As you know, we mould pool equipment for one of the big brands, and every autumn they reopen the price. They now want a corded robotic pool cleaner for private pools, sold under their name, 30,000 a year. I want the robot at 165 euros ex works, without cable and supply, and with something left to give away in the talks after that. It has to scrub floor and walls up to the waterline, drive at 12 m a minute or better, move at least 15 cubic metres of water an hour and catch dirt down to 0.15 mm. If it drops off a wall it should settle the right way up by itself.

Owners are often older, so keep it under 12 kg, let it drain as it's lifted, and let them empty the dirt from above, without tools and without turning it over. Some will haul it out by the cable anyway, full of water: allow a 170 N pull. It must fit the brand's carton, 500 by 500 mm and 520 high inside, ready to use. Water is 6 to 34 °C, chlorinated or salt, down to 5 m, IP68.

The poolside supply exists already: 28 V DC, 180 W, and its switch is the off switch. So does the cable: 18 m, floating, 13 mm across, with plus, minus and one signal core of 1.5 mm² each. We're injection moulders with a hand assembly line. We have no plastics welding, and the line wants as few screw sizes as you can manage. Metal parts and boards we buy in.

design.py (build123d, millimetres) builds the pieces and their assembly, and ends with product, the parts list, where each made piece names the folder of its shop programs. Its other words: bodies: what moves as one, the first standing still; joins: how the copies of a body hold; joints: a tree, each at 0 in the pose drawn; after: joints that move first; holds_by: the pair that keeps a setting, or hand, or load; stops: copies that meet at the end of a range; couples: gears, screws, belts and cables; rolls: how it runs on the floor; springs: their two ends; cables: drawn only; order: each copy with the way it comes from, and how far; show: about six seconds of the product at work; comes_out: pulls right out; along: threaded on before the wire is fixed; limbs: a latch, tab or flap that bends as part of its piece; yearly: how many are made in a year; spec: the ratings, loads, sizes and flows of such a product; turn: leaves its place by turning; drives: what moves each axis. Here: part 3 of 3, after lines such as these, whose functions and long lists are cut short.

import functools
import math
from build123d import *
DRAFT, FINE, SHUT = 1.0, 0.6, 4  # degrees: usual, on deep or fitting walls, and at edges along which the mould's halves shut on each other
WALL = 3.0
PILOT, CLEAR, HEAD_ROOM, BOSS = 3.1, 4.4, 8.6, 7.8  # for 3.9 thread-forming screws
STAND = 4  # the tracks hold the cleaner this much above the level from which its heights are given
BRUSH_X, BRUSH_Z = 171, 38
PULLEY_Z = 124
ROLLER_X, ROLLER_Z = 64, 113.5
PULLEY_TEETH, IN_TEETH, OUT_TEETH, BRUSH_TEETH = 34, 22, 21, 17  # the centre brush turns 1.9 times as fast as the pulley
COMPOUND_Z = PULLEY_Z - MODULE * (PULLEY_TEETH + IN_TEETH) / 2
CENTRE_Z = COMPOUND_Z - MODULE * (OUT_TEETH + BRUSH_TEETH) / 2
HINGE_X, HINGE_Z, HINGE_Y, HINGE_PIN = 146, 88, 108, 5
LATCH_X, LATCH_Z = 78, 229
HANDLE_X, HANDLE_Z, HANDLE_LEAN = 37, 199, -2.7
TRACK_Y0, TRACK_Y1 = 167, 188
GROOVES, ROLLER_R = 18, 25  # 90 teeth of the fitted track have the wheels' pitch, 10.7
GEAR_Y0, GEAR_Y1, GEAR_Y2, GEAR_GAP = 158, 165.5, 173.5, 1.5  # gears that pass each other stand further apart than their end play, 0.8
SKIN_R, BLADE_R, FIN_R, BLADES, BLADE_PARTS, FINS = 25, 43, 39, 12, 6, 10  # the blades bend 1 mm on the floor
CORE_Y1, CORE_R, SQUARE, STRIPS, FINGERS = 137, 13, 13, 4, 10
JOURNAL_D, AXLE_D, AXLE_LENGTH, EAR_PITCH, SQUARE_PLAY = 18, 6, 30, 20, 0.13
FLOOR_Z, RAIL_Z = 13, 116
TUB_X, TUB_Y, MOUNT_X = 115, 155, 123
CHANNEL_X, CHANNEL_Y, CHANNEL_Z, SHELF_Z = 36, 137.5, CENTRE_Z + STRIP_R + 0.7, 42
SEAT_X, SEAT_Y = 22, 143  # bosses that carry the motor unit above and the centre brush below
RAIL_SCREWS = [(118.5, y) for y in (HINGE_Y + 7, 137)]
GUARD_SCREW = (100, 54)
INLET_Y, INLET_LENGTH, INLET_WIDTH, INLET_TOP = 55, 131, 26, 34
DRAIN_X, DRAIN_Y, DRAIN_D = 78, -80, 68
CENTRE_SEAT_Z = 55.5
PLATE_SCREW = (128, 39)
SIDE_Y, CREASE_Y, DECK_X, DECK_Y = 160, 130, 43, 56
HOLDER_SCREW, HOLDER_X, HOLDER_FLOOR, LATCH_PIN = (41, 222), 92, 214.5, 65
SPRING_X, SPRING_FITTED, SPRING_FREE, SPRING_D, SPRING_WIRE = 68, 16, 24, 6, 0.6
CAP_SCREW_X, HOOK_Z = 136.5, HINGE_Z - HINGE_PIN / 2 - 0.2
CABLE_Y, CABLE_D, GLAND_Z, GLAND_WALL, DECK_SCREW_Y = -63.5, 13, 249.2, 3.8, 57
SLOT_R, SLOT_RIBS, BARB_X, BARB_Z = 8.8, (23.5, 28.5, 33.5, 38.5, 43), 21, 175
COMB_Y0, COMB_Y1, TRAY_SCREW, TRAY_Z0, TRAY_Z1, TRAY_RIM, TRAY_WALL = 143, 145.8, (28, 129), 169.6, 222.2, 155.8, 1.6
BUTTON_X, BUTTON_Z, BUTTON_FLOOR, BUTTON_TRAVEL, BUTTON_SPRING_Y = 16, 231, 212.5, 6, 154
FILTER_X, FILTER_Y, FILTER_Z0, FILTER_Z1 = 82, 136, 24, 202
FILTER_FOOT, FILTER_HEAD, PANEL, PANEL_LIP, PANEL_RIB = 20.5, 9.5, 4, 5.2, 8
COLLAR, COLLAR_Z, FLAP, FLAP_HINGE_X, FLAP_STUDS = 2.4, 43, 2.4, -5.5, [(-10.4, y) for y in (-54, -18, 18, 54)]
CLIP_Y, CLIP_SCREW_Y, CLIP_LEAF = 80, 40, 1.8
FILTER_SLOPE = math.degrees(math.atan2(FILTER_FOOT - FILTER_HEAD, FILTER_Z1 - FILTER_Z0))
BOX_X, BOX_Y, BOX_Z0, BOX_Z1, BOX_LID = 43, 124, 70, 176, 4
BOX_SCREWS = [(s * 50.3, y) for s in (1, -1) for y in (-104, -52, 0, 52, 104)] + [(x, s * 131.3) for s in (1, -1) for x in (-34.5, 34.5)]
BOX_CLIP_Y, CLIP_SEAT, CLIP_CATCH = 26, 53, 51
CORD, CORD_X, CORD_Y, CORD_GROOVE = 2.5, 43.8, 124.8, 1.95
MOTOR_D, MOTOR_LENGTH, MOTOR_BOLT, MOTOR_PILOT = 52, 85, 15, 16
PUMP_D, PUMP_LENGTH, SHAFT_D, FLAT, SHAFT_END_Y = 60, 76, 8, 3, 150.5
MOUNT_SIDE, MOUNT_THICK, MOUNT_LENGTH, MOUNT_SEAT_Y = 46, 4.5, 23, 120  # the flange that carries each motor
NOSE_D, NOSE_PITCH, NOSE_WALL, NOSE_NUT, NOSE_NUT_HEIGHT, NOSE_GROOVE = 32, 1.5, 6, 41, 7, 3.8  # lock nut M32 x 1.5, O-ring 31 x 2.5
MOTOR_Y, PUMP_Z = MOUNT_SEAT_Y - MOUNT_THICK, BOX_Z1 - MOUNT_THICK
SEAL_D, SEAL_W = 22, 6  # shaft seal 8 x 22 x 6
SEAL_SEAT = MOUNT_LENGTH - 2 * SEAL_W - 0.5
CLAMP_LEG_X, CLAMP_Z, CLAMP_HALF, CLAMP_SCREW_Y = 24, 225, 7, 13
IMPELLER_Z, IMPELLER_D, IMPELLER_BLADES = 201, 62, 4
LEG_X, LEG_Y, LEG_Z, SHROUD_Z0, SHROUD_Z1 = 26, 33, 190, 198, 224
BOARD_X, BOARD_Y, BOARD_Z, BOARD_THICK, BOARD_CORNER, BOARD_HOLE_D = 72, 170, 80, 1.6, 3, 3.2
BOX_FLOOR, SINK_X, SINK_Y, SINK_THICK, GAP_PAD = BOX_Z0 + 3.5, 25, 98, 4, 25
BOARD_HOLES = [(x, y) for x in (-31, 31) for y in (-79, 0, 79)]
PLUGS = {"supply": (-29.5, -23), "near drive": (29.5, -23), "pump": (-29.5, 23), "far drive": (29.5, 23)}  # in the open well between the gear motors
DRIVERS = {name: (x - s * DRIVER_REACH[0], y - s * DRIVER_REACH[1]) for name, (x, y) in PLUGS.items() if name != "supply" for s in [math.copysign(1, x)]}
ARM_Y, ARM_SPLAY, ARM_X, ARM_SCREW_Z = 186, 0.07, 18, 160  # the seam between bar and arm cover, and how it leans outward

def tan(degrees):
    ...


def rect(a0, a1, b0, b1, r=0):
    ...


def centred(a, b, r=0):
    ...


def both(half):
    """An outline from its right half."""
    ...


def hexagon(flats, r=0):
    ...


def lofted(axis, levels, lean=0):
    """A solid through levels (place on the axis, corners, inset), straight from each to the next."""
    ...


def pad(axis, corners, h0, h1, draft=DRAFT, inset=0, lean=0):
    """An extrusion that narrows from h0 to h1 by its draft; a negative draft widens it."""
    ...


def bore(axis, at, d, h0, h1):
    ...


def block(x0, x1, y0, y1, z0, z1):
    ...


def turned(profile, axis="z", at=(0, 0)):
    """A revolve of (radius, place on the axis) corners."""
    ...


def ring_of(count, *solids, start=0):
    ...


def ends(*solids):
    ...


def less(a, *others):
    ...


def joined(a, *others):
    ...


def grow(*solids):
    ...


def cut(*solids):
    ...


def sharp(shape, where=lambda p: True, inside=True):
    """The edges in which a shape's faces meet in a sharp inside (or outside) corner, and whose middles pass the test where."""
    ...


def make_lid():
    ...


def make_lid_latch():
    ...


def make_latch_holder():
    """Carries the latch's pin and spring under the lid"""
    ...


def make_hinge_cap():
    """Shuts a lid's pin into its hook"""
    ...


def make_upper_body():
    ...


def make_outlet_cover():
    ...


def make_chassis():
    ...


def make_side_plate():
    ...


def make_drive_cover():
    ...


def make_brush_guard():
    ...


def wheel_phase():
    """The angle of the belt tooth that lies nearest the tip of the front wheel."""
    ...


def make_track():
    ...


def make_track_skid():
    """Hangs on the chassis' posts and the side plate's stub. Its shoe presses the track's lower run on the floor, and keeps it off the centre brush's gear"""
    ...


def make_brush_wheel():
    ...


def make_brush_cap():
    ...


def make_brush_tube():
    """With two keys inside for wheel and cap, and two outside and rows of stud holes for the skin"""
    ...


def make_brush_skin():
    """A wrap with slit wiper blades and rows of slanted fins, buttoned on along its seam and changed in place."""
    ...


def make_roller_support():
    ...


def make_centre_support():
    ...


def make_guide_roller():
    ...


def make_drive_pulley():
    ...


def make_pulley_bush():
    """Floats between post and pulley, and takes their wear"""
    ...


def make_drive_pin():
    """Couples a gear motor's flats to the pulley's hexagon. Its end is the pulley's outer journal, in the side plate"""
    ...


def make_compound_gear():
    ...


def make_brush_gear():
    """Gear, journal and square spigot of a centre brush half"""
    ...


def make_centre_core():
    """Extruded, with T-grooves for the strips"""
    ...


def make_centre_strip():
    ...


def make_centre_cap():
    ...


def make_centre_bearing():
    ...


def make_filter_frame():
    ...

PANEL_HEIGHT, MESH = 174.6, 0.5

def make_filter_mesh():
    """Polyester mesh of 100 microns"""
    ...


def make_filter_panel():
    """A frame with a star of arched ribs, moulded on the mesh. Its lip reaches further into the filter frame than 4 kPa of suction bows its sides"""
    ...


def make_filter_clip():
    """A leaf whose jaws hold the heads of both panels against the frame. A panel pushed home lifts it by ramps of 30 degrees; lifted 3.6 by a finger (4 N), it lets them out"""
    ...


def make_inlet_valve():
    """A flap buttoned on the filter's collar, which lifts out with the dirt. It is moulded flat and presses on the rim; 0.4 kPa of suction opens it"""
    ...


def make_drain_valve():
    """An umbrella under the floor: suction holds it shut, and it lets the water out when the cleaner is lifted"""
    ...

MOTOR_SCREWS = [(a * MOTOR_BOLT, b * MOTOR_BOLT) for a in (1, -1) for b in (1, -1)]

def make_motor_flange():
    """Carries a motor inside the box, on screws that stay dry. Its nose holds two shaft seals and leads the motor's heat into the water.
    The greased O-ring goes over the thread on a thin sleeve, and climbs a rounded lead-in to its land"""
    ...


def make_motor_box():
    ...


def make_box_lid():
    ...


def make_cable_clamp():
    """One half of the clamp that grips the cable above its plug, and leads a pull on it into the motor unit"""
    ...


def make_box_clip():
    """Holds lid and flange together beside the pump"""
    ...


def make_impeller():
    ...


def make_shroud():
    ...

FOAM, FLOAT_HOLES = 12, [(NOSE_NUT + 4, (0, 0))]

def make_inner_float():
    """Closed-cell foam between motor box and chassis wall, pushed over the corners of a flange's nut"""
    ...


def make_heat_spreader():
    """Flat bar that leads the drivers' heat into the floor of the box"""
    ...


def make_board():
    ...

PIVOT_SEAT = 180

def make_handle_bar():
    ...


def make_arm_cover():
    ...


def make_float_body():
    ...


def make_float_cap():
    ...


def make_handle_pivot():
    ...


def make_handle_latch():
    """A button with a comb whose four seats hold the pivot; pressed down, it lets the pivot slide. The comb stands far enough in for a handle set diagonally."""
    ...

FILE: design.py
def tray_form(under):
    """The latch tray's outside, with a trough for the pivot's end, or what lies under it by so much."""
    back = COMB_Y0 - 2
    return joined(pad("y", both([(48, TRAY_Z0), (47.5, TRAY_Z1, 5.7)]), TRAY_RIM + bool(under), back + under, FINE, under),
                  pad("y", rect(-44, 44, HANDLE_Z - 9, HANDLE_Z + 9, 8), back + 0.5 + under, 136.2 + under, DRAFT, under))


def barb_level(y, x0, x1):
    """A section at y through a barb's arm or its window, whose upper and lower faces lean 3 degrees."""
    half = 1.8 + (SIDE_Y - 1.8 - y) * tan(3)
    return y, rect(BARB_X + x0, BARB_X + x1, BARB_Z - half, BARB_Z + half), 0


def barb_windows():
    """Where steel reaches through the tray to the backs of its barbs."""
    return ends(lofted("y", [barb_level(120, 0.7, 5.4), barb_level(SIDE_Y - 1.8, 1.1, 3.2)]))


def pivot_notches():
    """Room in the tray's ends for the flange of a pivot that stands askew."""
    return ends(pad("y", rect(45, 50, HANDLE_Z - 6, HANDLE_Z + 6), COMB_Y1 + 0.3, 160, -SHUT))


def tray_steps(reach):
    """Where the tray's rim is cut down, for the boss of the handle slot and for the button, out to reach."""
    return [pad("y", rect(-reach, reach, HANDLE_Z - 9, TRAY_Z1 + reach), 152.4, 160, -SHUT), pad("y", rect(-18.5, 18.5, 215, TRAY_Z1 + reach), COMB_Y0 - 0.4, 160, -SHUT)]


def make_latch_tray():
    """Guides the handle latch and shuts the handle slot off from the pump's suction. Its barbs show in the side wall's two square windows."""
    x, y = TRAY_SCREW
    arm = lofted("y", [barb_level(COMB_Y0 - 1, -1.3, 1.8), barb_level(SIDE_Y - 1.8, -1.1, 1.8), barb_level(SIDE_Y - 0.2, -1, 0.6)])
    with BuildPart() as tray:
        add(less(tray_form(0), tray_form(TRAY_WALL)))
        fillet(sharp(tray.part), TRAY_WALL / 2)
        fillet(sharp(tray.part, lambda p: p.Y < COMB_Y0 - 6, inside=False), 1.5 * TRAY_WALL)
        cut(*tray_steps(60), *pivot_notches())
        grow(pad("y", rect(-18.4, 18.4, TRAY_Z1 - 2, BUTTON_Z - 2.8), COMB_Y0 - 0.4, COMB_Y0 - 2), *ends(arm))
        grow(*ends(pad("y", rect(x - 6, x + 6, TRAY_Z1 - WALL, TRAY_Z1), COMB_Y0 - 1.9, y - 4.5, FINE)))
        cut(*barb_windows(), *ends(pad("z", [(x - CLEAR / 2 - 0.1, y - 6), (x + CLEAR / 2 + 0.1, y - 6), (x + CLEAR / 2, y + CLEAR / 2, 2.1), (x - CLEAR / 2, y + CLEAR / 2, 2.1)], 215, 225, 0)))
    return tray.part


def make_spring():
    with BuildPart() as spring:
        with BuildSketch():
            Circle(SPRING_D / 2)
            Circle(SPRING_D / 2 - SPRING_WIRE, mode=Mode.SUBTRACT)
        extrude(amount=SPRING_FITTED)
    return spring.part


# ---- Bought parts
def make_screw(d, length, head, height, point):
    """A pan head screw with a cross recess."""
    with BuildPart() as screw:
        add(turned([(0, -length), (d / 2 - point / 2, -length), (d / 2, -length + point), (d / 2, 0), (head / 2, 0), (head / 2, 0.5 * height), (0.33 * head, height), (0, height)]))
        cut(block(-0.27 * head, 0.27 * head, -0.45, 0.45, 0.5 * height, height + 1), block(-0.45, 0.45, -0.27 * head, 0.27 * head, 0.5 * height, height + 1))
    return screw.part


def make_flat_screw():
    """ISO 10642 M4 x 10."""
    with BuildPart() as screw:
        add(turned([(0, -10), (1.6, -10), (2, -9.6), (2, -2.48), (4.48, 0), (0, 0)]))
        cut(pad("z", hexagon(2.5), -1.8, 1, 0))
    return screw.part


def make_o_ring(inner):
    with BuildPart() as ring:
        Torus((inner + CORD) / 2, CORD / 2)
    return ring.part


def make_ring(inner, outer, width):
    with BuildPart() as ring:
        with BuildSketch():
            Circle(outer / 2)
            Circle(inner / 2, mode=Mode.SUBTRACT)
        extrude(amount=width)
    return ring.part


def make_dowel(d, length):
    with BuildPart() as dowel:
        Cylinder(d / 2, length, align=(Align.CENTER, Align.CENTER, Align.MIN))
        chamfer(dowel.edges().filter_by(GeomType.CIRCLE), d / 10)
    return dowel.part


def make_lock_ring():
    with BuildPart() as clip:
        add(make_ring(8, 16, 1))
        cut(pad("z", [(0, -3.6), (3, -3.6), (9, -5), (9, 5), (3, 3.6), (0, 3.6)], -1, 2, 0))
    return clip.part


def make_shaft_seal():
    r, rim = SHAFT_D / 2, SEAL_D / 2
    with BuildPart() as seal:
        add(turned([(rim - 0.5, 0), (rim, 0.7), (rim, SEAL_W - 0.7), (rim - 0.5, SEAL_W), (rim - 2, SEAL_W), (rim - 2, 2),
                    (r + 2.1, 2), (r + 2.5, SEAL_W - 0.4), (r + 1.6, SEAL_W - 0.4), (r, SEAL_W - 1.8), (r + 1.2, 2), (r, 0.4), (r + 0.4, 0)]))
    return seal.part


def make_box_seal():
    with BuildPart() as seal:
        with BuildSketch():
            RectangleRounded(2 * CORD_X + CORD, 2 * CORD_Y + CORD, 11 + CORD / 2)
            RectangleRounded(2 * CORD_X - CORD, 2 * CORD_Y - CORD, 11 - CORD / 2, mode=Mode.SUBTRACT)
        extrude(amount=CORD / 2, both=True)
        fillet(seal.edges().group_by(Axis.Z)[0] + seal.edges().group_by(Axis.Z)[-1], 0.48 * CORD)
    return seal.part

def make_motor(d, length, gearbox):
    """A flange motor: its face lies on z = 0, with a pilot and four tapped holes."""
    with BuildPart() as motor:
        add(turned([(0, -length), (d / 2 - 3, -length), (d / 2 - 1, -length + 2), (d / 2 - 1, -gearbox), (d / 2, -gearbox),
                    (d / 2, -0.6), (d / 2 - 0.6, 0), (MOTOR_PILOT / 2, 0), (MOTOR_PILOT / 2, 3), (MOTOR_PILOT / 2 - 0.5, 3.5),
                    (SHAFT_D / 2 + 0.03, 3.5), (SHAFT_D / 2 + 0.03, -20), (0, -20)]))
        cut(*[bore("z", at, 4, -8, 1) for at in MOTOR_SCREWS])
    return motor.part


def make_motor_shaft(flat_from, length, tapped):
    with BuildPart() as shaft:
        add(turned([(0, -19.9), (SHAFT_D / 2, -19.9), (SHAFT_D / 2, length - 1.5), (SHAFT_D / 2 - 0.7, length), (0, length)]))
        cut(*ends(block(FLAT, 9, -9, 9, flat_from, length + 1)), *([bore("z", (0, 0), 4, length - 10, length + 1)] if tapped else []))
    return shaft.part


def make_socket():
    """A three-pole panel socket with an M20 x 1.5 neck below and an M24 x 1.5 collar above."""
    with BuildPart() as socket:
        add(turned([(0, -13), (10, -13), (10, 0), (15, 0), (15, 3), (12, 3), (12, 18), (8.1, 18), (8.1, 6), (0, 6)]))
    return socket.part


def make_plug():
    with BuildPart() as plug:
        add(turned([(0, 6), (8, 6), (8, 18), (12, 18), (12, 8), (14.5, 8), (14.5, 21), (9.5, 23), (8, 34), (0, 34)]))
        grow(*ring_of(8, block(14, 15.4, -1.2, 1.2, 8, 20)))
    return plug.part


def make_nut(d, flats, height):
    with BuildPart() as nut:
        with BuildSketch():
            RegularPolygon(flats / 2, 6, major_radius=False)
            Circle(d / 2, mode=Mode.SUBTRACT)
        extrude(amount=height)
    return nut.part


def make_bend_guard():
    r, under = CABLE_D / 2, -GLAND_WALL
    with BuildPart() as guard:
        add(turned([(r, under - 3), (12, under - 3), (13, under - 1), (13, under), (10, under), (10, 0), (16.5, 0), (16.5, 2.4), (15.5, 3.4), (12, 3.4), (10.2, 53), (r, 53)]))
        for k in range(6):
            cut(*ring_of(2, block(2, 15, -15, 15, 8 + 6.6 * k, 11 + 6.6 * k), start=45 + 90 * k))
    return guard.part


# ---- Places. What is drawn for the front or the left side is turned half round for the rear or the right.
def facing(at, way):
    return Location(Plane(Vector(at), z_dir=Vector(way)))


def axle(x, z, y=0, turn=0):
    return Pos(x, y, z) * Rot(-90, 0, 0) * Rot(0, 0, turn)


BODY = Pos(0, 0, STAND)
TURNS = [Rot(0, 0, 0), Rot(0, 0, 180)]
PAIR = [BODY * turn for turn in TURNS]
CORNERS = [(half, s) for half in PAIR for s in (1, -1)]  # left front, left rear, right rear, right front
HANDLE = BODY * Pos(HANDLE_X, 0, HANDLE_Z) * Rot(0, HANDLE_LEAN, 0)
BOX_TOP = BOX_Z1 + BOX_LID
SOCKET_Z = BOX_TOP + 1.2  # on its squeezed gasket
UP, DOWN = [0, 0, 1], [0, 0, -1]

if __name__ == "__main__":
    screw, board_screw, motor_screw = make_screw(3.9, 13, 7.4, 3.2, 3.1), make_screw(2.9, 8, 5.5, 2.4, 2.3), make_flat_screw()
    seal, spring, axle_pin, latch_pin = make_shaft_seal(), make_spring(), make_dowel(AXLE_D, AXLE_LENGTH), make_dowel(3, LATCH_PIN)
    nose_ring, nose_nut = make_o_ring(NOSE_D - 0.5), make_nut(NOSE_D, NOSE_NUT, NOSE_NUT_HEIGHT)
    gear_motor, gear_shaft = make_motor(MOTOR_D, MOTOR_LENGTH, 38), make_motor_shaft(MOUNT_LENGTH, SHAFT_END_Y - MOTOR_Y, False)
    tube, cap, roller, support, bush, pin, lock_ring = make_brush_tube(), make_brush_cap(), make_guide_roller(), make_roller_support(), make_pulley_bush(), make_drive_pin(), make_lock_ring()
    core, strip, centre_cap, centre_bearing = make_centre_core(), make_centre_strip(), make_centre_cap(), make_centre_bearing()
    latch, holder, hinge_cap, mesh, clip, drain_valve = make_lid_latch(), make_latch_holder(), make_hinge_cap(), make_filter_mesh(), make_filter_clip(), make_drain_valve()
    box_clip, inner_float, pivot, tray = make_box_clip(), make_inner_float(), make_handle_pivot(), make_latch_tray()
    skid, inlet_valve, cable_clamp, gap_pad = make_track_skid(), make_inlet_valve(), make_cable_clamp(), pad("z", centred(GAP_PAD / 2, GAP_PAD / 2), BOX_FLOOR + SINK_THICK, BOARD_Z, 0)
    brushes = [half * axle(s * BRUSH_X, BRUSH_Z, turn=s * (360 / GROOVES - wheel_phase())) for half, s in CORNERS]
    drives = [half * axle(0, PULLEY_Z) for half in PAIR]
    centres = [half * axle(0, CENTRE_Z, turn=2 * 360 / BRUSH_TEETH) for half in PAIR]
    bays = [half * Pos(FILTER_X, 0, 0) for half in PAIR]
    panels = [bay * face * Pos(FILTER_FOOT, 0, FILTER_Z0) * Rot(0, -FILTER_SLOPE, 0) * Location(Plane.YZ) * Pos(0, 2.9 + PANEL_HEIGHT / 2) for bay in bays for face in TURNS]
    flanges = [at * Pos(0, 0, MOTOR_Y) for at in drives] + [BODY * Pos(0, 0, PUMP_Z)]
    clamps = [BODY * Pos(0, CABLE_Y, 0) * turn for turn in TURNS]
    assembly = Compound(children=[
        BODY * make_chassis(),  # Chassis-1
        BODY * make_upper_body(),  # Upper body-1
        *[half * Pos(x, s * y, RAIL_Z + WALL) * screw for half, s in CORNERS for x, y in RAIL_SCREWS],  # Body screw
        BODY * make_outlet_cover(),  # Outlet cover-1
        BODY * Pos(0, DECK_SCREW_Y, 242.8) * screw,  # Outlet screw-1
        BODY * Pos(0, CABLE_Y, GLAND_Z) * make_bend_guard(),  # Bend guard-1
        *[half * make_lid() for half in PAIR],  # Lid
        *[half * latch for half in PAIR],  # Lid latch
        *[half * holder for half in PAIR],  # Latch holder
        *[half * axle(LATCH_X, LATCH_Z, -LATCH_PIN / 2) * latch_pin for half in PAIR],  # Latch pin
        *[half * Pos(SPRING_X, 0, HOLDER_FLOOR) * spring for half in PAIR],  # Lid latch spring
        *[half * facing((HOLDER_X - WALL, s * HOLDER_SCREW[0], HOLDER_SCREW[1]), (-1, 0, 0)) * screw for half, s in CORNERS],  # Holder screw
        *[half * Pos(0, s * HINGE_Y, 0) * hinge_cap for half, s in CORNERS],  # Hinge cap
        *[half * facing((CAP_SCREW_X, s * HINGE_Y, HOOK_Z - 2.5), DOWN) * screw for half, s in CORNERS],  # Hinge screw
        *[half * make_side_plate() for half in PAIR],  # Side plate
        *[half * axle(s * x, z, y) * screw for half, s in CORNERS for x, z, y in ((*PLATE_SCREW, 193), (ROLLER_X, ROLLER_Z, 170))],  # Plate screw
        *[half * make_drive_cover() for half in PAIR],  # Drive cover
        *[half * make_brush_guard() for half in PAIR],  # Brush guard
        *[half * facing((MOUNT_X + 2.6, s * GUARD_SCREW[0], GUARD_SCREW[1]), (1, 0, 0)) * screw for half, s in CORNERS],  # Guard screw
        *[half * Pos(0, TRACK_Y1, 0) * Rot(90, 0, 0) * make_track() for half in PAIR],  # Track
        *[half * skid for half in PAIR],  # Track skid
        *[at * make_drive_pulley() for at in drives],  # Drive pulley
        *[at * bush for at in drives],  # Pulley bush
        *[at * pin for at in drives],  # Drive pin
        *[at * Pos(0, 0, 185.85) * lock_ring for at in drives],  # Lock ring
        *[half * axle(s * ROLLER_X, ROLLER_Z) * roller for half, s in CORNERS],  # Guide roller
        *[at * make_brush_wheel() for at in brushes],  # Brush wheel
        *[at * tube for at in brushes],  # Brush tube
        *[at * cap for at in brushes],  # Brush cap
        *[at * Rot(0, 0, 180 / BLADES) * make_brush_skin() for at in brushes],  # Brush skin
        *[half * axle(BRUSH_X, BRUSH_Z) * support for half in PAIR],  # Roller support
        BODY * axle(0, CENTRE_Z, turn=90) * make_centre_support(),  # Centre support-1
        *[BODY * axle(x, z, -AXLE_LENGTH / 2) * axle_pin for x, z in ((BRUSH_X, BRUSH_Z), (-BRUSH_X, BRUSH_Z), (0, CENTRE_Z))],  # Axle pin
        *[half * facing((MOUNT_X + WALL, 0, BRUSH_Z + s * EAR_PITCH), (1, 0, 0)) * screw for half, s in CORNERS],  # Support screw
        *[BODY * facing((s * EAR_PITCH, 0, CENTRE_SEAT_Z - WALL), DOWN) * screw for s in (1, -1)],  # Support screw
        *[half * axle(0, COMPOUND_Z) * make_compound_gear() for half in PAIR],  # Compound gear
        *[at * make_brush_gear() for at in centres],  # Brush gear
        *[at * core for at in centres],  # Centre brush core
        *[at * Rot(0, 0, 360 * k / STRIPS) * strip for at in centres for k in range(STRIPS)],  # Centre brush strip
        *[at * centre_cap for at in centres],  # Centre brush cap
        *[half * axle(0, CENTRE_Z) * centre_bearing for half in PAIR],  # Centre bearing
        *[half * facing((s * SEAT_X, SEAT_Y, SHELF_Z - WALL), DOWN) * screw for half, s in CORNERS],  # Bearing screw
        *[half * Pos(DRAIN_X, DRAIN_Y, FLOOR_Z) * drain_valve for half in PAIR],  # Drain valve
        *[bay * Pos(0, INLET_Y, 0) * inlet_valve for bay in bays],  # Inlet valve
        *[bay * make_filter_frame() for bay in bays],  # Filter frame
        *[at * make_filter_panel() for at in panels],  # Filter panel
        *[at * mesh for at in panels],  # Filter mesh
        *[bay * turn * Pos(0, CLIP_Y, FILTER_Z1) * clip for bay in bays for turn in TURNS],  # Filter clip
        *[bay * turn * Pos(0, CLIP_SCREW_Y, FILTER_Z1 + CLIP_LEAF) * screw for bay in bays for turn in TURNS],  # Clip screw
        BODY * make_motor_box(),  # Motor box-1
        *[half * Pos(s * SEAT_X, SEAT_Y, BOX_Z0 + 3.2) * screw for half, s in CORNERS],  # Seat screw
        BODY * Pos(0, 0, BOX_Z1 - CORD_GROOVE / 2) * make_box_seal(),  # Box O-ring-1
        BODY * make_box_lid(),  # Box lid-1
        *[BODY * Pos(x, y, BOX_TOP) * screw for x, y in BOX_SCREWS],  # Box screw
        *[half * Pos(0, s * BOX_CLIP_Y, 0) * box_clip for half, s in CORNERS],  # Box clip
        BODY * Pos(0, 0, BOX_FLOOR) * make_heat_spreader(),  # Heat spreader-1
        *[BODY * Pos(x, y, 0) * gap_pad for x, y in DRIVERS.values()],  # Thermal pad
        BODY * Pos(0, 0, BOARD_Z) * make_board(),  # Control board-1
        *[BODY * Pos(x, y, BOARD_Z + BOARD_THICK) * board_screw for x, y in BOARD_HOLES],  # Board screw
        *[at * Pos(0, 0, MOTOR_Y) * gear_motor for at in drives],  # Gear motor
        *[at * Pos(0, 0, MOTOR_Y) * gear_shaft for at in drives],  # Gear motor shaft
        BODY * Pos(0, 0, PUMP_Z) * make_motor(PUMP_D, PUMP_LENGTH, 10),  # Pump motor-1
        BODY * Pos(0, 0, PUMP_Z) * make_motor_shaft(IMPELLER_Z - PUMP_Z - 0.5, IMPELLER_Z + 15 - PUMP_Z, True),  # Pump shaft-1
        *[at * make_motor_flange() for at in flanges],  # Motor flange
        *[at * Pos(x, y, MOUNT_THICK - 0.2) * motor_screw for at in flanges for x, y in MOTOR_SCREWS],  # Motor screw, thread lock
        *[at * Pos(0, 0, SEAL_SEAT + k * SEAL_W) * seal for at in flanges for k in (0, 1)],  # Shaft seal
        *[at * Pos(0, 0, MOUNT_THICK + NOSE_WALL - NOSE_GROOVE + CORD / 2) * nose_ring for at in flanges],  # Flange O-ring
        *[at * Pos(0, 0, MOUNT_THICK + NOSE_WALL) * nose_nut for at in flanges],  # Flange nut
        BODY * make_impeller(),  # Impeller-1
        BODY * Pos(0, 0, IMPELLER_Z + 18) * make_screw(4, 12, 8, 3.1, 0.5),  # Impeller screw, thread lock-1
        BODY * make_shroud(),  # Impeller shroud-1
        *[half * Pos(s * LEG_X, LEG_Y, LEG_Z + WALL) * screw for half, s in CORNERS],  # Shroud screw
        *[half * Pos(0, MOUNT_SEAT_Y + NOSE_WALL + 0.2 + FOAM, PULLEY_Z) * Rot(90, 0, 0) * inner_float for half in PAIR],  # Inner float
        BODY * Pos(0, CABLE_Y, BOX_TOP) * make_ring(20, 30, 1.5),  # Socket gasket-1
        BODY * Pos(0, CABLE_Y, SOCKET_Z) * make_socket(),  # Cable socket-1
        BODY * Pos(0, CABLE_Y, BOX_Z1 - 5) * make_nut(20, 26, 5),  # Socket nut-1
        BODY * Pos(0, CABLE_Y, SOCKET_Z) * make_plug(),  # Cable plug-1
        *[at * cable_clamp for at in clamps],  # Cable clamp
        *[at * facing((WALL, CLAMP_SCREW_Y, CLAMP_Z), (1, 0, 0)) * screw for at in clamps],  # Clamp screw
        *[at * Pos(CLAMP_LEG_X, 0, LEG_Z + WALL) * screw for at in clamps],  # Anchor screw
        HANDLE * make_handle_bar(),  # Handle bar-1
        *[HANDLE * turn * make_arm_cover() for turn in TURNS],  # Arm cover
        *[HANDLE * turn * make_float_body() for turn in TURNS],  # Float body
        *[HANDLE * turn * make_float_cap() for turn in TURNS],  # Float cap
        *[HANDLE * turn * axle(0, 0) * pivot for turn in TURNS],  # Handle pivot
        *[HANDLE * turn * axle(0, z, y + WALL) * screw for turn in TURNS for z, y in ((0, PIVOT_SEAT), (ARM_SCREW_Z, ARM_Y + ARM_SCREW_Z * ARM_SPLAY))],  # Arm screw
        *[half * make_handle_latch() for half in PAIR],  # Handle latch
        *[half * tray for half in PAIR],  # Latch tray
        *[half * facing((s * TRAY_SCREW[0], TRAY_SCREW[1], TRAY_Z1 - WALL + 0.1), DOWN) * screw for half, s in CORNERS],  # Tray screw
        *[half * Pos(0, BUTTON_SPRING_Y, BUTTON_FLOOR) * spring for half in PAIR],  # Handle latch spring
    ])


# ---- Product
def named(name, *numbers):
    return [f"{name}-{k}" for k in numbers]


def every(name, count):
    return named(name, *range(1, count + 1))


def made(name, material, finish, **more):
    return {name: {"folder": name.lower().replace(" ", "_"), "material": material, "finish": finish, **more}}


def put(copies, way=None, travel=30, **more):
    return {"put": [copies] if isinstance(copies, str) else copies, **({"from": way, "travel": travel} if way else {}), **more}


def stood(x, y, z):
    return [x, y, z + STAND]


def hinge(name, at, on="frame", axis=(0, 1, 0), **more):
    return {"name": name, "type": "hinge", "on": on, "moves": name, "at": stood(*at), "axis": list(axis), **more}


def tapped(d, pitch, start, end, male=False):
    return {"male": male, "d": d, "pitch": pitch, "from": list(start), "to": list(end)}


GREY, BLUE, CREAM, WHITE, BLACK = "#7d929e plastic", "#4f8fe6 plastic", "#ebe6cf plastic", "#f2f2ee plastic", "#1b1c1e plastic"
ACETAL = "acetal (POM)"
SIDES = [(1, "left", 1), (2, "right", -1)]
ENDS = [(1, "front", 1), (2, "rear", -1)]
WHEELS = [(1, "left", "front", 1, 1), (2, "left", "rear", -1, 1), (3, "right", "rear", -1, -1), (4, "right", "front", 1, -1)]
LID_OPEN, LATCH_PRESSED, FLAP_OPEN, HANDLE_BACK, HANDLE_FORWARD = 37, 7, 70, -80, 113
MOTOR_THREADS = [tapped(4, 0.7, (x, y, 0), (x, y, -8)) for x, y in MOTOR_SCREWS]
GEAR_MOTOR = {"bought": "brushless planetary gear motor 52 mm, 24 V, 25 W, two stages 40:1, 69 rpm, 2.5 N m, Hall encoder, hard-chromed stainless shaft in two ball bearings", "material": "steel", "finish": "steel"}
PUMP_MOTOR = {"bought": "brushless motor 60 mm, 24 V, 60 W, 2800 rpm, 0.2 N m, Hall encoder, hard-chromed stainless shaft in two ball bearings", "material": "steel", "finish": "steel"}
SOCKET = {"bought": "sealed panel socket M20, 3 poles, 10 A, IP68", "material": "PA6", "finish": BLACK}
SPRING = {"folder": "spring", "material": "stainless steel 316", "finish": "stainless steel"}  # 11 working coils, and a dead one at each end, ground flat


def flanged_motor(k, motor, way):
    """A motor with its flange and seals; way points along its shaft."""
    return {"group": f"motor {k}", "steps": [
        put(motor), put(f"Motor flange-{k}", way, 50), put(named("Motor screw, thread lock", *range(4 * k - 3, 4 * k + 1)), way, 50),
        put(f"Shaft seal-{2 * k - 1}", way, 40), put(f"Shaft seal-{2 * k}", way, 40)]}


def brush_half(k, y):
    return {"group": f"brush {k}", "steps": [put(f"Brush tube-{k}"), put(f"Brush wheel-{k}", [0, y, 0]), put(f"Brush cap-{k}", [0, -y, 0]), put(f"Brush skin-{k}", in_place="wound")]}


def centre_half(k, y):
    return {"group": f"centre half {k}", "steps": [
        put(f"Centre brush core-{k}"), put(named("Centre brush strip", *range(STRIPS * (k - 1) + 1, STRIPS * k + 1)), [0, y, 0], 140), put(f"Centre brush cap-{k}", [0, -y, 0]),
        put(f"Centre bearing-{k}", [0, y, 0]), put(f"Brush gear-{k}", [0, y, 0], 55)]}


def filter_unit(k, x):
    steps = [put(f"Filter frame-{k}"), put(f"Inlet valve-{k}", path=[[0, 0, 9], [x * 45, 0, 0]])]
    for n, way in ((2 * k - 1, x), (2 * k, -x)):
        steps += [{"group": f"panel {n}", "steps": [put(f"Filter mesh-{n}"), put(f"Filter panel-{n}", [way, 0, 0], 10)]},
                  put(f"@panel {n}", path=[[0, 0, 4], [way * 30, 0, 0]],
                      turn={"at": stood(x * FILTER_X + way * (FILTER_FOOT + PANEL), 0, FILTER_Z0 + 3), "axis": [0, way, 0], "angle": FILTER_SLOPE})]
    return {"group": f"filter {k}", "steps": steps + [put(named("Filter clip", 2 * k - 1, 2 * k), UP), put(named("Clip screw", 2 * k - 1, 2 * k), UP)]}


def lid_unit(k, x):
    return {"group": f"lid {k}", "steps": [
        {"group": f"latch {k}", "steps": [put(f"Latch holder-{k}"), put(f"Lid latch spring-{k}", UP), put(f"Lid latch-{k}", UP), put(f"Latch pin-{k}", [0, 1, 0], 75)]},
        put(f"Lid-{k}"), put(f"@latch {k}", path=[[0, 0, -30], [-x * 70, 0, 0]]), put(named("Holder screw", 2 * k - 1, 2 * k), [-x, 0, 0], 60)]}


def cable(d, finish, *stations):
    return {"d": d, "finish": finish, "through": [["frame", stood(*at), way] for at, way in stations]}


def plugged(name):
    return (*PLUGS[name], BOARD_Z + 11), DOWN


product = {
    "name": "Robotic pool cleaner",
    "yearly": 30000,
    "pieces": {
        **made("Chassis", "ABS", CREAM), **made("Upper body", "ASA", GREY), **made("Outlet cover", "ASA", GREY), **made("Lid", "ASA", BLUE),
        **made("Lid latch", ACETAL, "#93a5ab plastic"), **made("Latch holder", "ASA", BLUE), **made("Hinge cap", ACETAL, GREY),
        **made("Side plate", "ASA", GREY), **made("Drive cover", "PC", "clear"), **made("Brush guard", "PC", "clear"),
        **made("Track", "TPU", "#bdb9a0 rubber"), **made("Track skid", ACETAL, "#bdb9a0 plastic"),  # the track is 95 Shore A
        **made("Drive pulley", ACETAL, WHITE), **made("Pulley bush", "HDPE", WHITE), **made("Drive pin", "stainless steel 316", "stainless steel"),
        **made("Guide roller", ACETAL, WHITE), **made("Brush wheel", ACETAL, WHITE), **made("Brush tube", "PVC", "#b4b8ba plastic"), **made("Brush cap", ACETAL, WHITE),
        **made("Brush skin", "TPE", "#b4b8ba rubber"), **made("Roller support", ACETAL, BLACK), **made("Centre support", ACETAL, CREAM),
        **made("Compound gear", ACETAL, WHITE), **made("Brush gear", ACETAL, WHITE),
        **made("Centre brush core", "PVC", WHITE), **made("Centre brush strip", "TPE", "#c9cdd0 rubber"),
        **made("Centre brush cap", ACETAL, WHITE), **made("Centre bearing", "HDPE", WHITE),
        **made("Drain valve", "rubber EPDM", "black rubber"), **made("Inlet valve", "silicone", "#d8dcdc rubber"),
        **made("Filter frame", "ABS", CREAM), **made("Filter panel", "PP-GF30", BLACK), **made("Filter mesh", "fabric", "#e4e6e6 fabric"), **made("Filter clip", ACETAL, CREAM),
        **made("Motor box", "PBT-GF30", BLACK), **made("Box lid", "PBT-GF30", BLACK), **made("Box clip", ACETAL, WHITE), **made("Control board", "FR4", "green"),
        **made("Motor flange", "aluminium 6061-T6", "grey anodised aluminium", threads=[tapped(NOSE_D, NOSE_PITCH, (0, 0, MOUNT_LENGTH), (0, 0, MOUNT_THICK + NOSE_WALL), True)]),
        **made("Cable clamp", "PBT-GF30", BLACK), **made("Impeller", "PA6-GF30", BLACK), **made("Impeller shroud", "ABS", WHITE), **made("Inner float", "foam", "white foam"),
        **made("Handle bar", "ASA", GREY), **made("Arm cover", "ASA", GREY), **made("Float body", "ASA", BLUE), **made("Float cap", "ASA", BLUE),
        **made("Handle pivot", ACETAL, GREY), **made("Handle latch", ACETAL, "#8a9da7 plastic"), **made("Latch tray", "ASA", GREY),
        "Lid latch spring": SPRING, "Handle latch spring": SPRING,
        **{f"{name} screw": {"bought": "TAPPING 3.9x13", "material": "stainless steel 316", "finish": "stainless steel"}
           for name in ("Body", "Outlet", "Holder", "Hinge", "Plate", "Guard", "Support", "Bearing", "Clip", "Seat", "Box", "Shroud", "Clamp", "Anchor", "Arm", "Tray")},
        **{name: {"bought": size, "material": "stainless steel 316", "finish": "stainless steel"}
           for name, size in (("Board screw", "TAPPING 2.9x8"), ("Motor screw, thread lock", "ISO10642 M4x10"),
                              ("Impeller screw, thread lock", "ISO7045 M4x12"), ("Latch pin", "ISO2338 3x65"), ("Lock ring", "DIN6799 8"))},
        "Flange O-ring": {"bought": "O-ring 31 x 2.5, NBR 70", "material": "rubber NBR", "finish": "black rubber", "grams": 0.7},
        "Flange nut": {"bought": "lock nut M32 x 1.5, nylon", "material": "PA6", "finish": BLACK, "grams": 5, "threads": [tapped(NOSE_D, NOSE_PITCH, (0, 0, NOSE_NUT_HEIGHT), (0, 0, 0))]},
        "Axle pin": {"bought": "pin 6 x 30 with a knurl in its middle, as ISO 8742", "material": "stainless steel 316", "finish": "stainless steel", "grams": 6.7},
        # Two seals in tandem on each shaft, with grease between them. Their rims are 0.15 to 0.3 oversize
        "Shaft seal": {"bought": "pressure rotary shaft seal 8 x 22 x 6, type BABSL with dust lip, NBR, stainless spring, 3 bar at 3000 rpm",
                       "material": "rubber NBR", "finish": "black rubber", "grams": 4.4},
        **made("Heat spreader", "aluminium 6063-T6", "aluminium"),
        "Thermal pad": {"bought": "self-adhesive thermal gap pad 25 x 25 x 3, 3 W/m K", "material": "silicone", "finish": "grey rubber", "grams": 4.5},  # drawn squeezed
        "Box O-ring": {"bought": "O-ring 206 x 2.5, NBR 70", "material": "rubber NBR", "finish": "black rubber", "grams": 4},
        "Gear motor": {**GEAR_MOTOR, "grams": 850, "threads": MOTOR_THREADS}, "Gear motor shaft": {**GEAR_MOTOR, "material": "stainless steel 316", "grams": 20},
        "Pump motor": {**PUMP_MOTOR, "grams": 1000, "threads": MOTOR_THREADS},
        "Pump shaft": {**PUMP_MOTOR, "material": "stainless steel 316", "grams": 25, "threads": [tapped(4, 0.7, (0, 0, IMPELLER_Z + 15 - PUMP_Z), (0, 0, IMPELLER_Z + 5 - PUMP_Z))]},
        "Bend guard": {"bought": "grommet with ribbed bend guard, for a hole of 20 and a cable of 13", "material": "TPE", "finish": "black rubber", "grams": 13},  # it bends with the cable
        "Cable socket": {**SOCKET, "grams": 18, "threads": [tapped(20, 1.5, (0, 0, 0), (0, 0, -13), True), tapped(24, 1.5, (0, 0, 3), (0, 0, 18), True)]},
        "Socket nut": {"bought": "lock nut M20 x 1.5, nylon", "material": "PA6", "finish": BLACK, "grams": 2, "threads": [tapped(20, 1.5, (0, 0, 5), (0, 0, 0))]},
        "Socket gasket": {"bought": "flat gasket 20 x 30 x 1.5, NBR", "material": "rubber NBR", "finish": "black rubber", "grams": 1},
        "Cable plug": {"bought": "keyed cable plug, 3 poles, 10 A, IP68, with grommet and coupling nut", "material": "PA6",
                       "finish": WHITE, "grams": 20, "threads": [tapped(24, 1.5, (0, 0, 8), (0, 0, 18))]},
    },
    "bodies": {
        "frame": ["Chassis-1"],
        **{f"{side} drive": [f"{n}-{k}" for n in ("Drive pulley", "Drive pin", "Lock ring", "Gear motor shaft")] for k, side, _ in SIDES},
        **{f"{side} {end} brush": [f"{n}-{k}" for n in ("Brush wheel", "Brush tube", "Brush cap", "Brush skin")] for k, side, end, _, _ in WHEELS},
        **{f"{side} {end} roller": [f"Guide roller-{k}"] for k, side, end, _, _ in WHEELS},
        **{f"{side} compound gear": [f"Compound gear-{k}"] for k, side, _ in SIDES},
        **{f"{side} centre brush": [f"{n}-{k}" for n in ("Brush gear", "Centre brush core", "Centre brush cap")]
           + named("Centre brush strip", *range(STRIPS * (k - 1) + 1, STRIPS * k + 1)) for k, side, _ in SIDES},
        "impeller": ["Impeller-1", "Pump shaft-1", "Impeller screw, thread lock-1"],
        **{f"{end} lid": [f"Lid-{k}", f"Latch holder-{k}", f"Latch pin-{k}", f"Lid latch spring-{k}", *named("Holder screw", 2 * k - 1, 2 * k)] for k, end, _ in ENDS},
        **{f"{end} lid latch": [f"Lid latch-{k}"] for k, end, _ in ENDS},
        **{f"{end} filter": [f"Filter frame-{k}", f"Inlet valve-{k}"]  # the panels come out and the clips spring up for rinsing
           + [f"{n}-{j}" for n in ("Filter panel", "Filter mesh", "Filter clip", "Clip screw") for j in (2 * k - 1, 2 * k)] for k, end, _ in ENDS},
        "handle": ["Handle bar-1", *every("Arm screw", 4)] + [f"{n}-{k}" for n in ("Arm cover", "Float body", "Float cap", "Handle pivot") for k in (1, 2)],
        **{f"{side} handle latch": [f"Handle latch-{k}"] for k, side, _ in SIDES},
    },
    "joins": [
        *[[f"{n}-{k}", f"Brush tube-{k}", "snap"] for k in range(1, 5) for n in ("Brush wheel", "Brush cap", "Brush skin")],
        ["Axle pin-1", "Roller support-1", "press"], ["Axle pin-2", "Roller support-2", "press"], ["Axle pin-3", "Centre support-1", "press"],
        *[[f"{a}-{k}", b.format(k), how] for k in (1, 2) for a, b, how in (
            ("Latch pin", "Latch holder-{}", "press"), ("Float cap", "Float body-{}", "glue"), ("Latch tray", "Upper body-1", "snap"),
            ("Drain valve", "Chassis-1", "snap"), ("Inlet valve", "Filter frame-{}", "snap"),
            ("Inner float", "Flange nut-{}", "press"), ("Lock ring", "Drive pin-{}", "snap"))],
        *[[gap, "Heat spreader-1", "glue"] for gap in every("Thermal pad", len(DRIVERS))],
        *[[f"Shaft seal-{k}", f"Motor flange-{(k + 1) // 2}", "press"] for k in range(1, 7)], ["Bend guard-1", "Upper body-1", "snap"],
        *[[f"Filter panel-{k}", f"Filter mesh-{k}", "overmould"] for k in range(1, 5)],
        *[[f"Box clip-{k}", "Motor box-1", "snap"] for k in range(1, 5)],
    ],
    "limbs": [{"name": f"{end} inlet flap", "of": f"Inlet valve-{k}", "box": [[FLAP_HINGE_X, -80, COLLAR_Z - 1], [20, 80, COLLAR_Z + FLAP]],
               "at": stood(x * (FILTER_X + FLAP_HINGE_X), 0, COLLAR_Z + 0.3), "axis": [0, -x, 0], "range": [0, FLAP_OPEN]} for k, end, x in ENDS],
    "joints": [
        *[hinge(f"{side} drive", (0, y * TRACK_Y0, PULLEY_Z)) for _, side, y in SIDES],
        *[hinge(f"{side} {end} brush", (x * BRUSH_X, y * TUB_Y, BRUSH_Z)) for _, side, end, x, y in WHEELS],
        *[hinge(f"{side} {end} roller", (x * ROLLER_X, y * TRACK_Y0, ROLLER_Z)) for _, side, end, x, y in WHEELS],
        *[hinge(f"{side} compound gear", (0, y * GEAR_Y1, COMPOUND_Z)) for _, side, y in SIDES],
        *[hinge(f"{side} centre brush", (0, y * SEAT_Y, CENTRE_Z)) for _, side, y in SIDES],
        hinge("impeller", (0, 0, IMPELLER_Z), axis=UP),
        *[hinge(f"{end} lid", (x * HINGE_X, 0, HINGE_Z), axis=(0, x, 0), range=[0, LID_OPEN],
                after={f"{end} lid latch": LATCH_PRESSED}, holds_by=[f"Lid latch-{k}", "Outlet cover-1"]) for k, end, x in ENDS],
        *[hinge(f"{end} lid latch", (x * LATCH_X, 0, LATCH_Z), on=f"{end} lid", axis=(0, -x, 0), range=[0, LATCH_PRESSED]) for _, end, x in ENDS],
        *[{"name": f"{end} filter", "type": "slide", "on": "frame", "moves": f"{end} filter",
           "at": stood(x * FILTER_X, 0, FILTER_Z0), "axis": UP, "range": [0, 110], "comes_out": True, "holds_by": "hand",
           "after": {f"{end} lid latch": LATCH_PRESSED, f"{end} lid": LID_OPEN}} for _, end, x in ENDS],
        # Buoyancy swings the handle with its latches shut; they are pressed only to slide it, and each pivot also slides alone, to set it 13 degrees diagonal
        {"name": "handle", "type": "turn-slide", "on": "frame", "moves": "handle", "at": stood(HANDLE_X, 0, HANDLE_Z), "axis": [-1, 0, 0], "about": [0, 1, 0],
         "range": {"slide": [0, 2 * HANDLE_X], "turn": [HANDLE_BACK, HANDLE_FORWARD]},
         "after": {f"{side} handle latch": BUTTON_TRAVEL for _, side, _ in SIDES}, "holds_by": "load"},
        *[{"name": f"{side} handle latch", "type": "slide", "on": "frame", "moves": f"{side} handle latch",
           "at": stood(0, y * BUTTON_SPRING_Y, BUTTON_Z), "axis": DOWN, "range": [0, BUTTON_TRAVEL]} for _, side, y in SIDES],
    ],
    "stops": [
        *[{"joint": f"{end} lid", "at": LID_OPEN, "between": [f"Lid-{k}", f"Brush guard-{k}"]} for k, end, _ in ENDS],
        *[{"joint": f"{end} lid latch", "at": at, "between": [f"Lid latch-{k}", f"{stop}-{k}"]}
          for k, end, _ in ENDS for at, stop in ((0, "Lid"), (LATCH_PRESSED, "Latch holder"))],
        *[{"joint": f"{side} handle latch", "at": at, "between": [f"Handle latch-{k}", stop.format(k)]}
          for k, side, _ in SIDES for at, stop in ((0, "Handle pivot-{}"), (BUTTON_TRAVEL, "Upper body-1"))],
        *[{"joint": "handle.slide", "at": at, "between": ["Handle pivot-1", "Upper body-1"]} for at in (0, 2 * HANDLE_X)],
        {"joint": "handle.turn", "at": HANDLE_BACK, "between": ["Handle bar-1", "Lid-2"]}, {"joint": "handle.turn", "at": HANDLE_FORWARD, "between": ["Handle bar-1", "Lid-1"]},
    ],
    "couples": [
        *[{"follows": f"{side} {end} brush", "drive": f"{side} drive", "between": [f"Brush wheel-{k}", f"Drive pulley-{(k + 1) // 2}"], "belt": f"Track-{(k + 1) // 2}"}
          for k, side, end, _, _ in WHEELS],
        *[{"follows": f"{side} {end} roller", "drive": f"{side} drive", "between": [f"Guide roller-{k}", f"Drive pulley-{(k + 1) // 2}"],
           "belt": f"Track-{(k + 1) // 2}", "crossed": True} for k, side, end, _, _ in WHEELS],
        *[{"follows": f"{side} compound gear", "drive": f"{side} drive", "ratio": -PULLEY_TEETH / IN_TEETH, "between": [f"Compound gear-{k}", f"Drive pulley-{k}"]}
          for k, side, _ in SIDES],
        *[{"follows": f"{side} centre brush", "drive": f"{side} compound gear", "ratio": -OUT_TEETH / BRUSH_TEETH, "between": [f"Brush gear-{k}", f"Compound gear-{k}"]}
          for k, side, _ in SIDES],
    ],
    "drives": [  # the peaks are what the drivers' current limits allow: 2.65 A and 3.4 A
        *[{"joint": f"{side} drive", "by": [f"Gear motor-{k}", f"Gear motor shaft-{k}"], "rated": 2.5, "peak": 4.8, "speed": 414, "brake": False} for k, side, _ in SIDES],
        {"joint": "impeller", "by": ["Pump motor-1", "Pump shaft-1"], "rated": 0.2, "peak": 0.24, "speed": 16800, "brake": False},
    ],
    # It stands on the tracks, under their skids, and they pull it together with the brushes
    "rolls": {"along": [1, 0, 0], "wheels": [[f"{side} {end} brush", f"Brush skin-{k}"] for k, side, end, _, _ in WHEELS], "driven_by": "left front brush"},
    "springs": [
        *[{"copy": f"Lid latch spring-{k}", "from": [f"{end} lid", stood(x * SPRING_X, 0, HOLDER_FLOOR)],
           "to": [f"{end} lid latch", stood(x * SPRING_X, 0, HOLDER_FLOOR + SPRING_FITTED)]} for k, end, x in ENDS],
        *[{"copy": f"Handle latch spring-{k}", "from": ["frame", stood(0, y * BUTTON_SPRING_Y, BUTTON_FLOOR)],
           "to": [f"{side} handle latch", stood(0, y * BUTTON_SPRING_Y, BUTTON_FLOOR + SPRING_FITTED)]} for k, side, y in SIDES],
    ],

    # Supply: 28 V, 6.4 A at most, from the poolside unit, whose switch stops all drives; it, and the swivel 1.5 m along the 18 m cable, are left out
    # The blue cable (plus, minus, signal; 1.5 mm2) is gripped by the clamp and ends in the plug; the socket's lead goes to J1 of the control board.
    # The signal core is a 12 V LIN line to the transceiver U8, which bears the voltage drop along the minus core.
    # Rails on the board: VM 28 V, 5.6 A at rated load and 6 A at most, behind Q1, which blocks a reversed supply; behind fuse F1 (0.5 A), 12 V, 0.2 A for the gate drives, Hall sensors and transceiver and 3.3 V, 0.06 A for processor and gyroscope.
    # Right gear motor: F2 (2.5 A), driver U5, plug J2, 1.4 A. Pump motor: F3 (4 A), U6, J3, 2 A to 2.8 A. Left gear motor: F4 (2.5 A), U7, J4, 1.4 A.
    # Each lead has three phases and five Hall wires, and the processor reads each shunt and holds the three motors' sum to 6 A. The lid's two leads are long enough to be plugged while it lies beside the box.
    "cables": [
        cable(CABLE_D, "#2f78c4 rubber", ((0, CABLE_Y, SOCKET_Z + 34), UP), ((0, CABLE_Y, 294), UP), ((-48, -66, 336), [-1, -0.06, -0.16]), ((-162, -75, 290), [-1, -0.15, -0.54]),
              ((-330, -125, 185), [-1, -0.33, -0.66]), ((-504, -186, 70), [-1, -0.4, -0.68]), ((-640, -240, 4), [-1, -0.4, 0])),
        cable(4, "red rubber", ((0, CABLE_Y, SOCKET_Z - 13), DOWN), ((0, -76.5, 155), [0, -1, 0]), ((0, -96, 156), [0, -1, 0]), ((-29, -96, 154), [0, 1, 0]),
              ((-31, -45, 150), [0, 1, -0.1]), ((-30, -23, 126), DOWN), plugged("supply")),
        *[cable(4, "black rubber", ((21, y + s * 42, 138), [0.4, -s, 0]), ((30, y + s * 18, 137), [0, -s, -0.1]), ((30, y, 118), DOWN), plugged(name))
          for name, s in (("near drive", -1), ("far drive", 1)) for y in PLUGS[name][1:]],
        cable(4, "black rubber", ((-12, 27, 156), [0, 1, 0]), ((-3, 70, 158), [0, 1, 0]), ((-2, 95, 158), [0, 1, 0]), ((-31, 95, 156), [0, -1, 0]),
              ((-32, 45, 150), [0, -1, -0.1]), ((-30, 23, 126), DOWN), plugged("pump")),
    ],
    "order": [
        {"group": "motor unit", "steps": [
            put("Box lid-1"), flanged_motor(3, ["Pump motor-1", "Pump shaft-1"], UP), put("@motor 3", DOWN, 50), put("Flange O-ring-3", UP, 45), put("Flange nut-3", UP, 45),
            put("Socket gasket-1", UP), put("Cable socket-1", UP), put("Socket nut-1", DOWN, 85),
            {"group": "box", "steps": [
                put("Motor box-1"), put("Heat spreader-1", UP, 110), put(every("Thermal pad", len(DRIVERS)), UP, 110),
                put("Control board-1", UP, 110), put(every("Board screw", len(BOARD_HOLES)), UP, 110),
                *[step for k, _, y in SIDES for step in (
                    flanged_motor(k, [f"Gear motor-{k}", f"Gear motor shaft-{k}"], [0, y, 0]), put(f"@motor {k}", path=[[0, -y * 33, 0], [0, 0, 90]]),
                    put(f"Flange O-ring-{k}", [0, y, 0], 35), put(f"Flange nut-{k}", [0, y, 0], 35))],
                put("Box O-ring-1", UP)]},
            put("@box", DOWN, 90), put(every("Box screw", len(BOX_SCREWS)), UP, 55), put(named("Box clip", 1, 2), [1, 0, 0], 12), put(named("Box clip", 3, 4), [-1, 0, 0], 12),
            put("Impeller-1", UP), put("Impeller screw, thread lock-1", UP), put("Impeller shroud-1", UP, 40),
            put(every("Shroud screw", 4), UP, 50), *[put(f"Inner float-{k}", [0, y, 0]) for k, _, y in SIDES]]},
        {"group": "top", "steps": [
            put("Upper body-1"), put("Handle bar-1", UP, 130),
            *[step for k, _, y in SIDES for step in (
                put(f"Handle pivot-{k}", path=[[0, -y * 50, 0], [0, 0, -150]]),
                {"group": f"float {k}", "steps": [put(f"Float body-{k}"), put(f"Float cap-{k}", [0, y, 0])]}, put(f"@float {k}", [0, y, 0], 150),
                put(f"Arm cover-{k}", [0, y, 0], 45), put(named("Arm screw", 2 * k - 1, 2 * k), [0, y, 0], 55),
                put(f"Handle latch spring-{k}", UP, 40), put(f"Handle latch-{k}", path=[[0, 0, -3], [0, -y * 14, 0], [0, 0, -170]]),
                put(f"Latch tray-{k}", path=[[0, -y * 4, 0], [0, -y * 12, -10], [0, 0, -165]]), put(named("Tray screw", 2 * k - 1, 2 * k), DOWN, 160))]]},
        put("Chassis-1"), put(every("Drain valve", 2), DOWN),
        put("@motor unit", UP, 110), put(every("Seat screw", 4), UP, 170), put("Cable plug-1", UP, 40),
        *[put(f"Cable clamp-{k}", UP, 45) for k, _, _ in ENDS], *[put(f"Clamp screw-{k}", [x, 0, 0], 40) for k, _, x in ENDS], put(every("Anchor screw", 2), UP, 55),
        # The finished cable passes through the open deck as the top comes down, and its guard then snaps into the slot
        put("@top", UP, 180), put(every("Body screw", 8), UP, 150), put("Bend guard-1", path=[[0, 34, 0], [0, 0, 20], [90, 0, 0]]),
        *[step for k, _, x in ENDS for step in (filter_unit(k, x), put(f"@filter {k}", path=[[0, 0, 110], [x * 130, 0, 0]]), lid_unit(k, x), put(f"@lid {k}", [x, 0, 0], 130))],
        put(every("Hinge cap", 4), DOWN, 85), put(every("Hinge screw", 4), DOWN, 95),
        put("Outlet cover-1", turn={"at": stood(0, -DECK_Y, 246.5), "axis": [1, 0, 0], "angle": 12}, path=[[0, 6, 2], [0, 10, 50], [-110, 0, 0]]), put("Outlet screw-1", UP, 40),
        *[step for k, _, y in SIDES for step in (
            put(f"Pulley bush-{k}", [0, y, 0], 45), put(f"Drive pin-{k}", [0, y, 0], 65), put(f"Drive pulley-{k}", [0, y, 0], 45),
            put(f"Lock ring-{k}", path=[[-y * 12.5, 0, 0], [0, y * 20, 0]]), put(f"Compound gear-{k}", [0, y, 0], 45))],
        {"group": "centre brush", "steps": [put("Centre support-1"), put("Axle pin-3", [0, 1, 0]),
                                            *[step for k, _, y in SIDES for step in (centre_half(k, y), put(f"@centre half {k}", [0, y, 0]))]]},
        put("@centre brush", DOWN, 65), put(every("Bearing screw", 4), DOWN, 60), put(named("Support screw", 5, 6), DOWN, 70),
        *[step for k, end, x in ENDS for step in (
            put(f"Brush guard-{k}", [x, 0, 0], 90), put(named("Guard screw", 2 * k - 1, 2 * k), [x, 0, 0], 90),
            {"group": f"{end} roller", "steps": [put(f"Roller support-{k}"), put(f"Axle pin-{k}", [0, 1, 0]),
                                                 *[step for n, _, at, _, y in WHEELS if at == end for step in (brush_half(n, y), put(f"@brush {n}", [0, y, 0]))]]},
            put(f"@{end} roller", [x, 0, 0], 90), put(named("Support screw", 2 * k - 1, 2 * k), [x, 0, 0], 105))],
        *[step for k, _, y in SIDES for step in (
            put(f"Track skid-{k}", [0, y, 0], 45), put(f"Track-{k}", [0, y, 0], 50), put(named("Guide roller", 2 * k - 1, 2 * k), [0, y, 0], 60),
            put(f"Drive cover-{k}", [0, y, 0], 60), put(f"Side plate-{k}", [0, y, 0], 50),
            put(named("Plate screw", *range(4 * k - 3, 4 * k + 1)), [0, y, 0], 60))],
    ],
    "show": [
        {"move": {"left drive": 400, "right drive": 400, "impeller": -2880}, "seconds": 2, "steady": True},
        {"move": {"left drive": 0, "right drive": 0, "impeller": -5760, "handle.turn": -65}, "seconds": 2, "steady": True},
        {"move": {"front lid latch": LATCH_PRESSED}, "seconds": 0.3}, {"move": {"front lid": LID_OPEN}, "seconds": 0.8}, {"move": {"front filter": 100}, "seconds": 1},
    ],
    "spec": {"grams": 10500, "size": [425, 440, 460], "volts": 28, "watts": 180, "ip": 68, "depth_m": 5, "use": "outdoor, wet", "celsius": [6, 34],
             "loads": [{"on": f"Cable clamp-{k}", "newtons": 85, "way": UP} for k in (1, 2)]},  # hauled by its cable, full of water
}
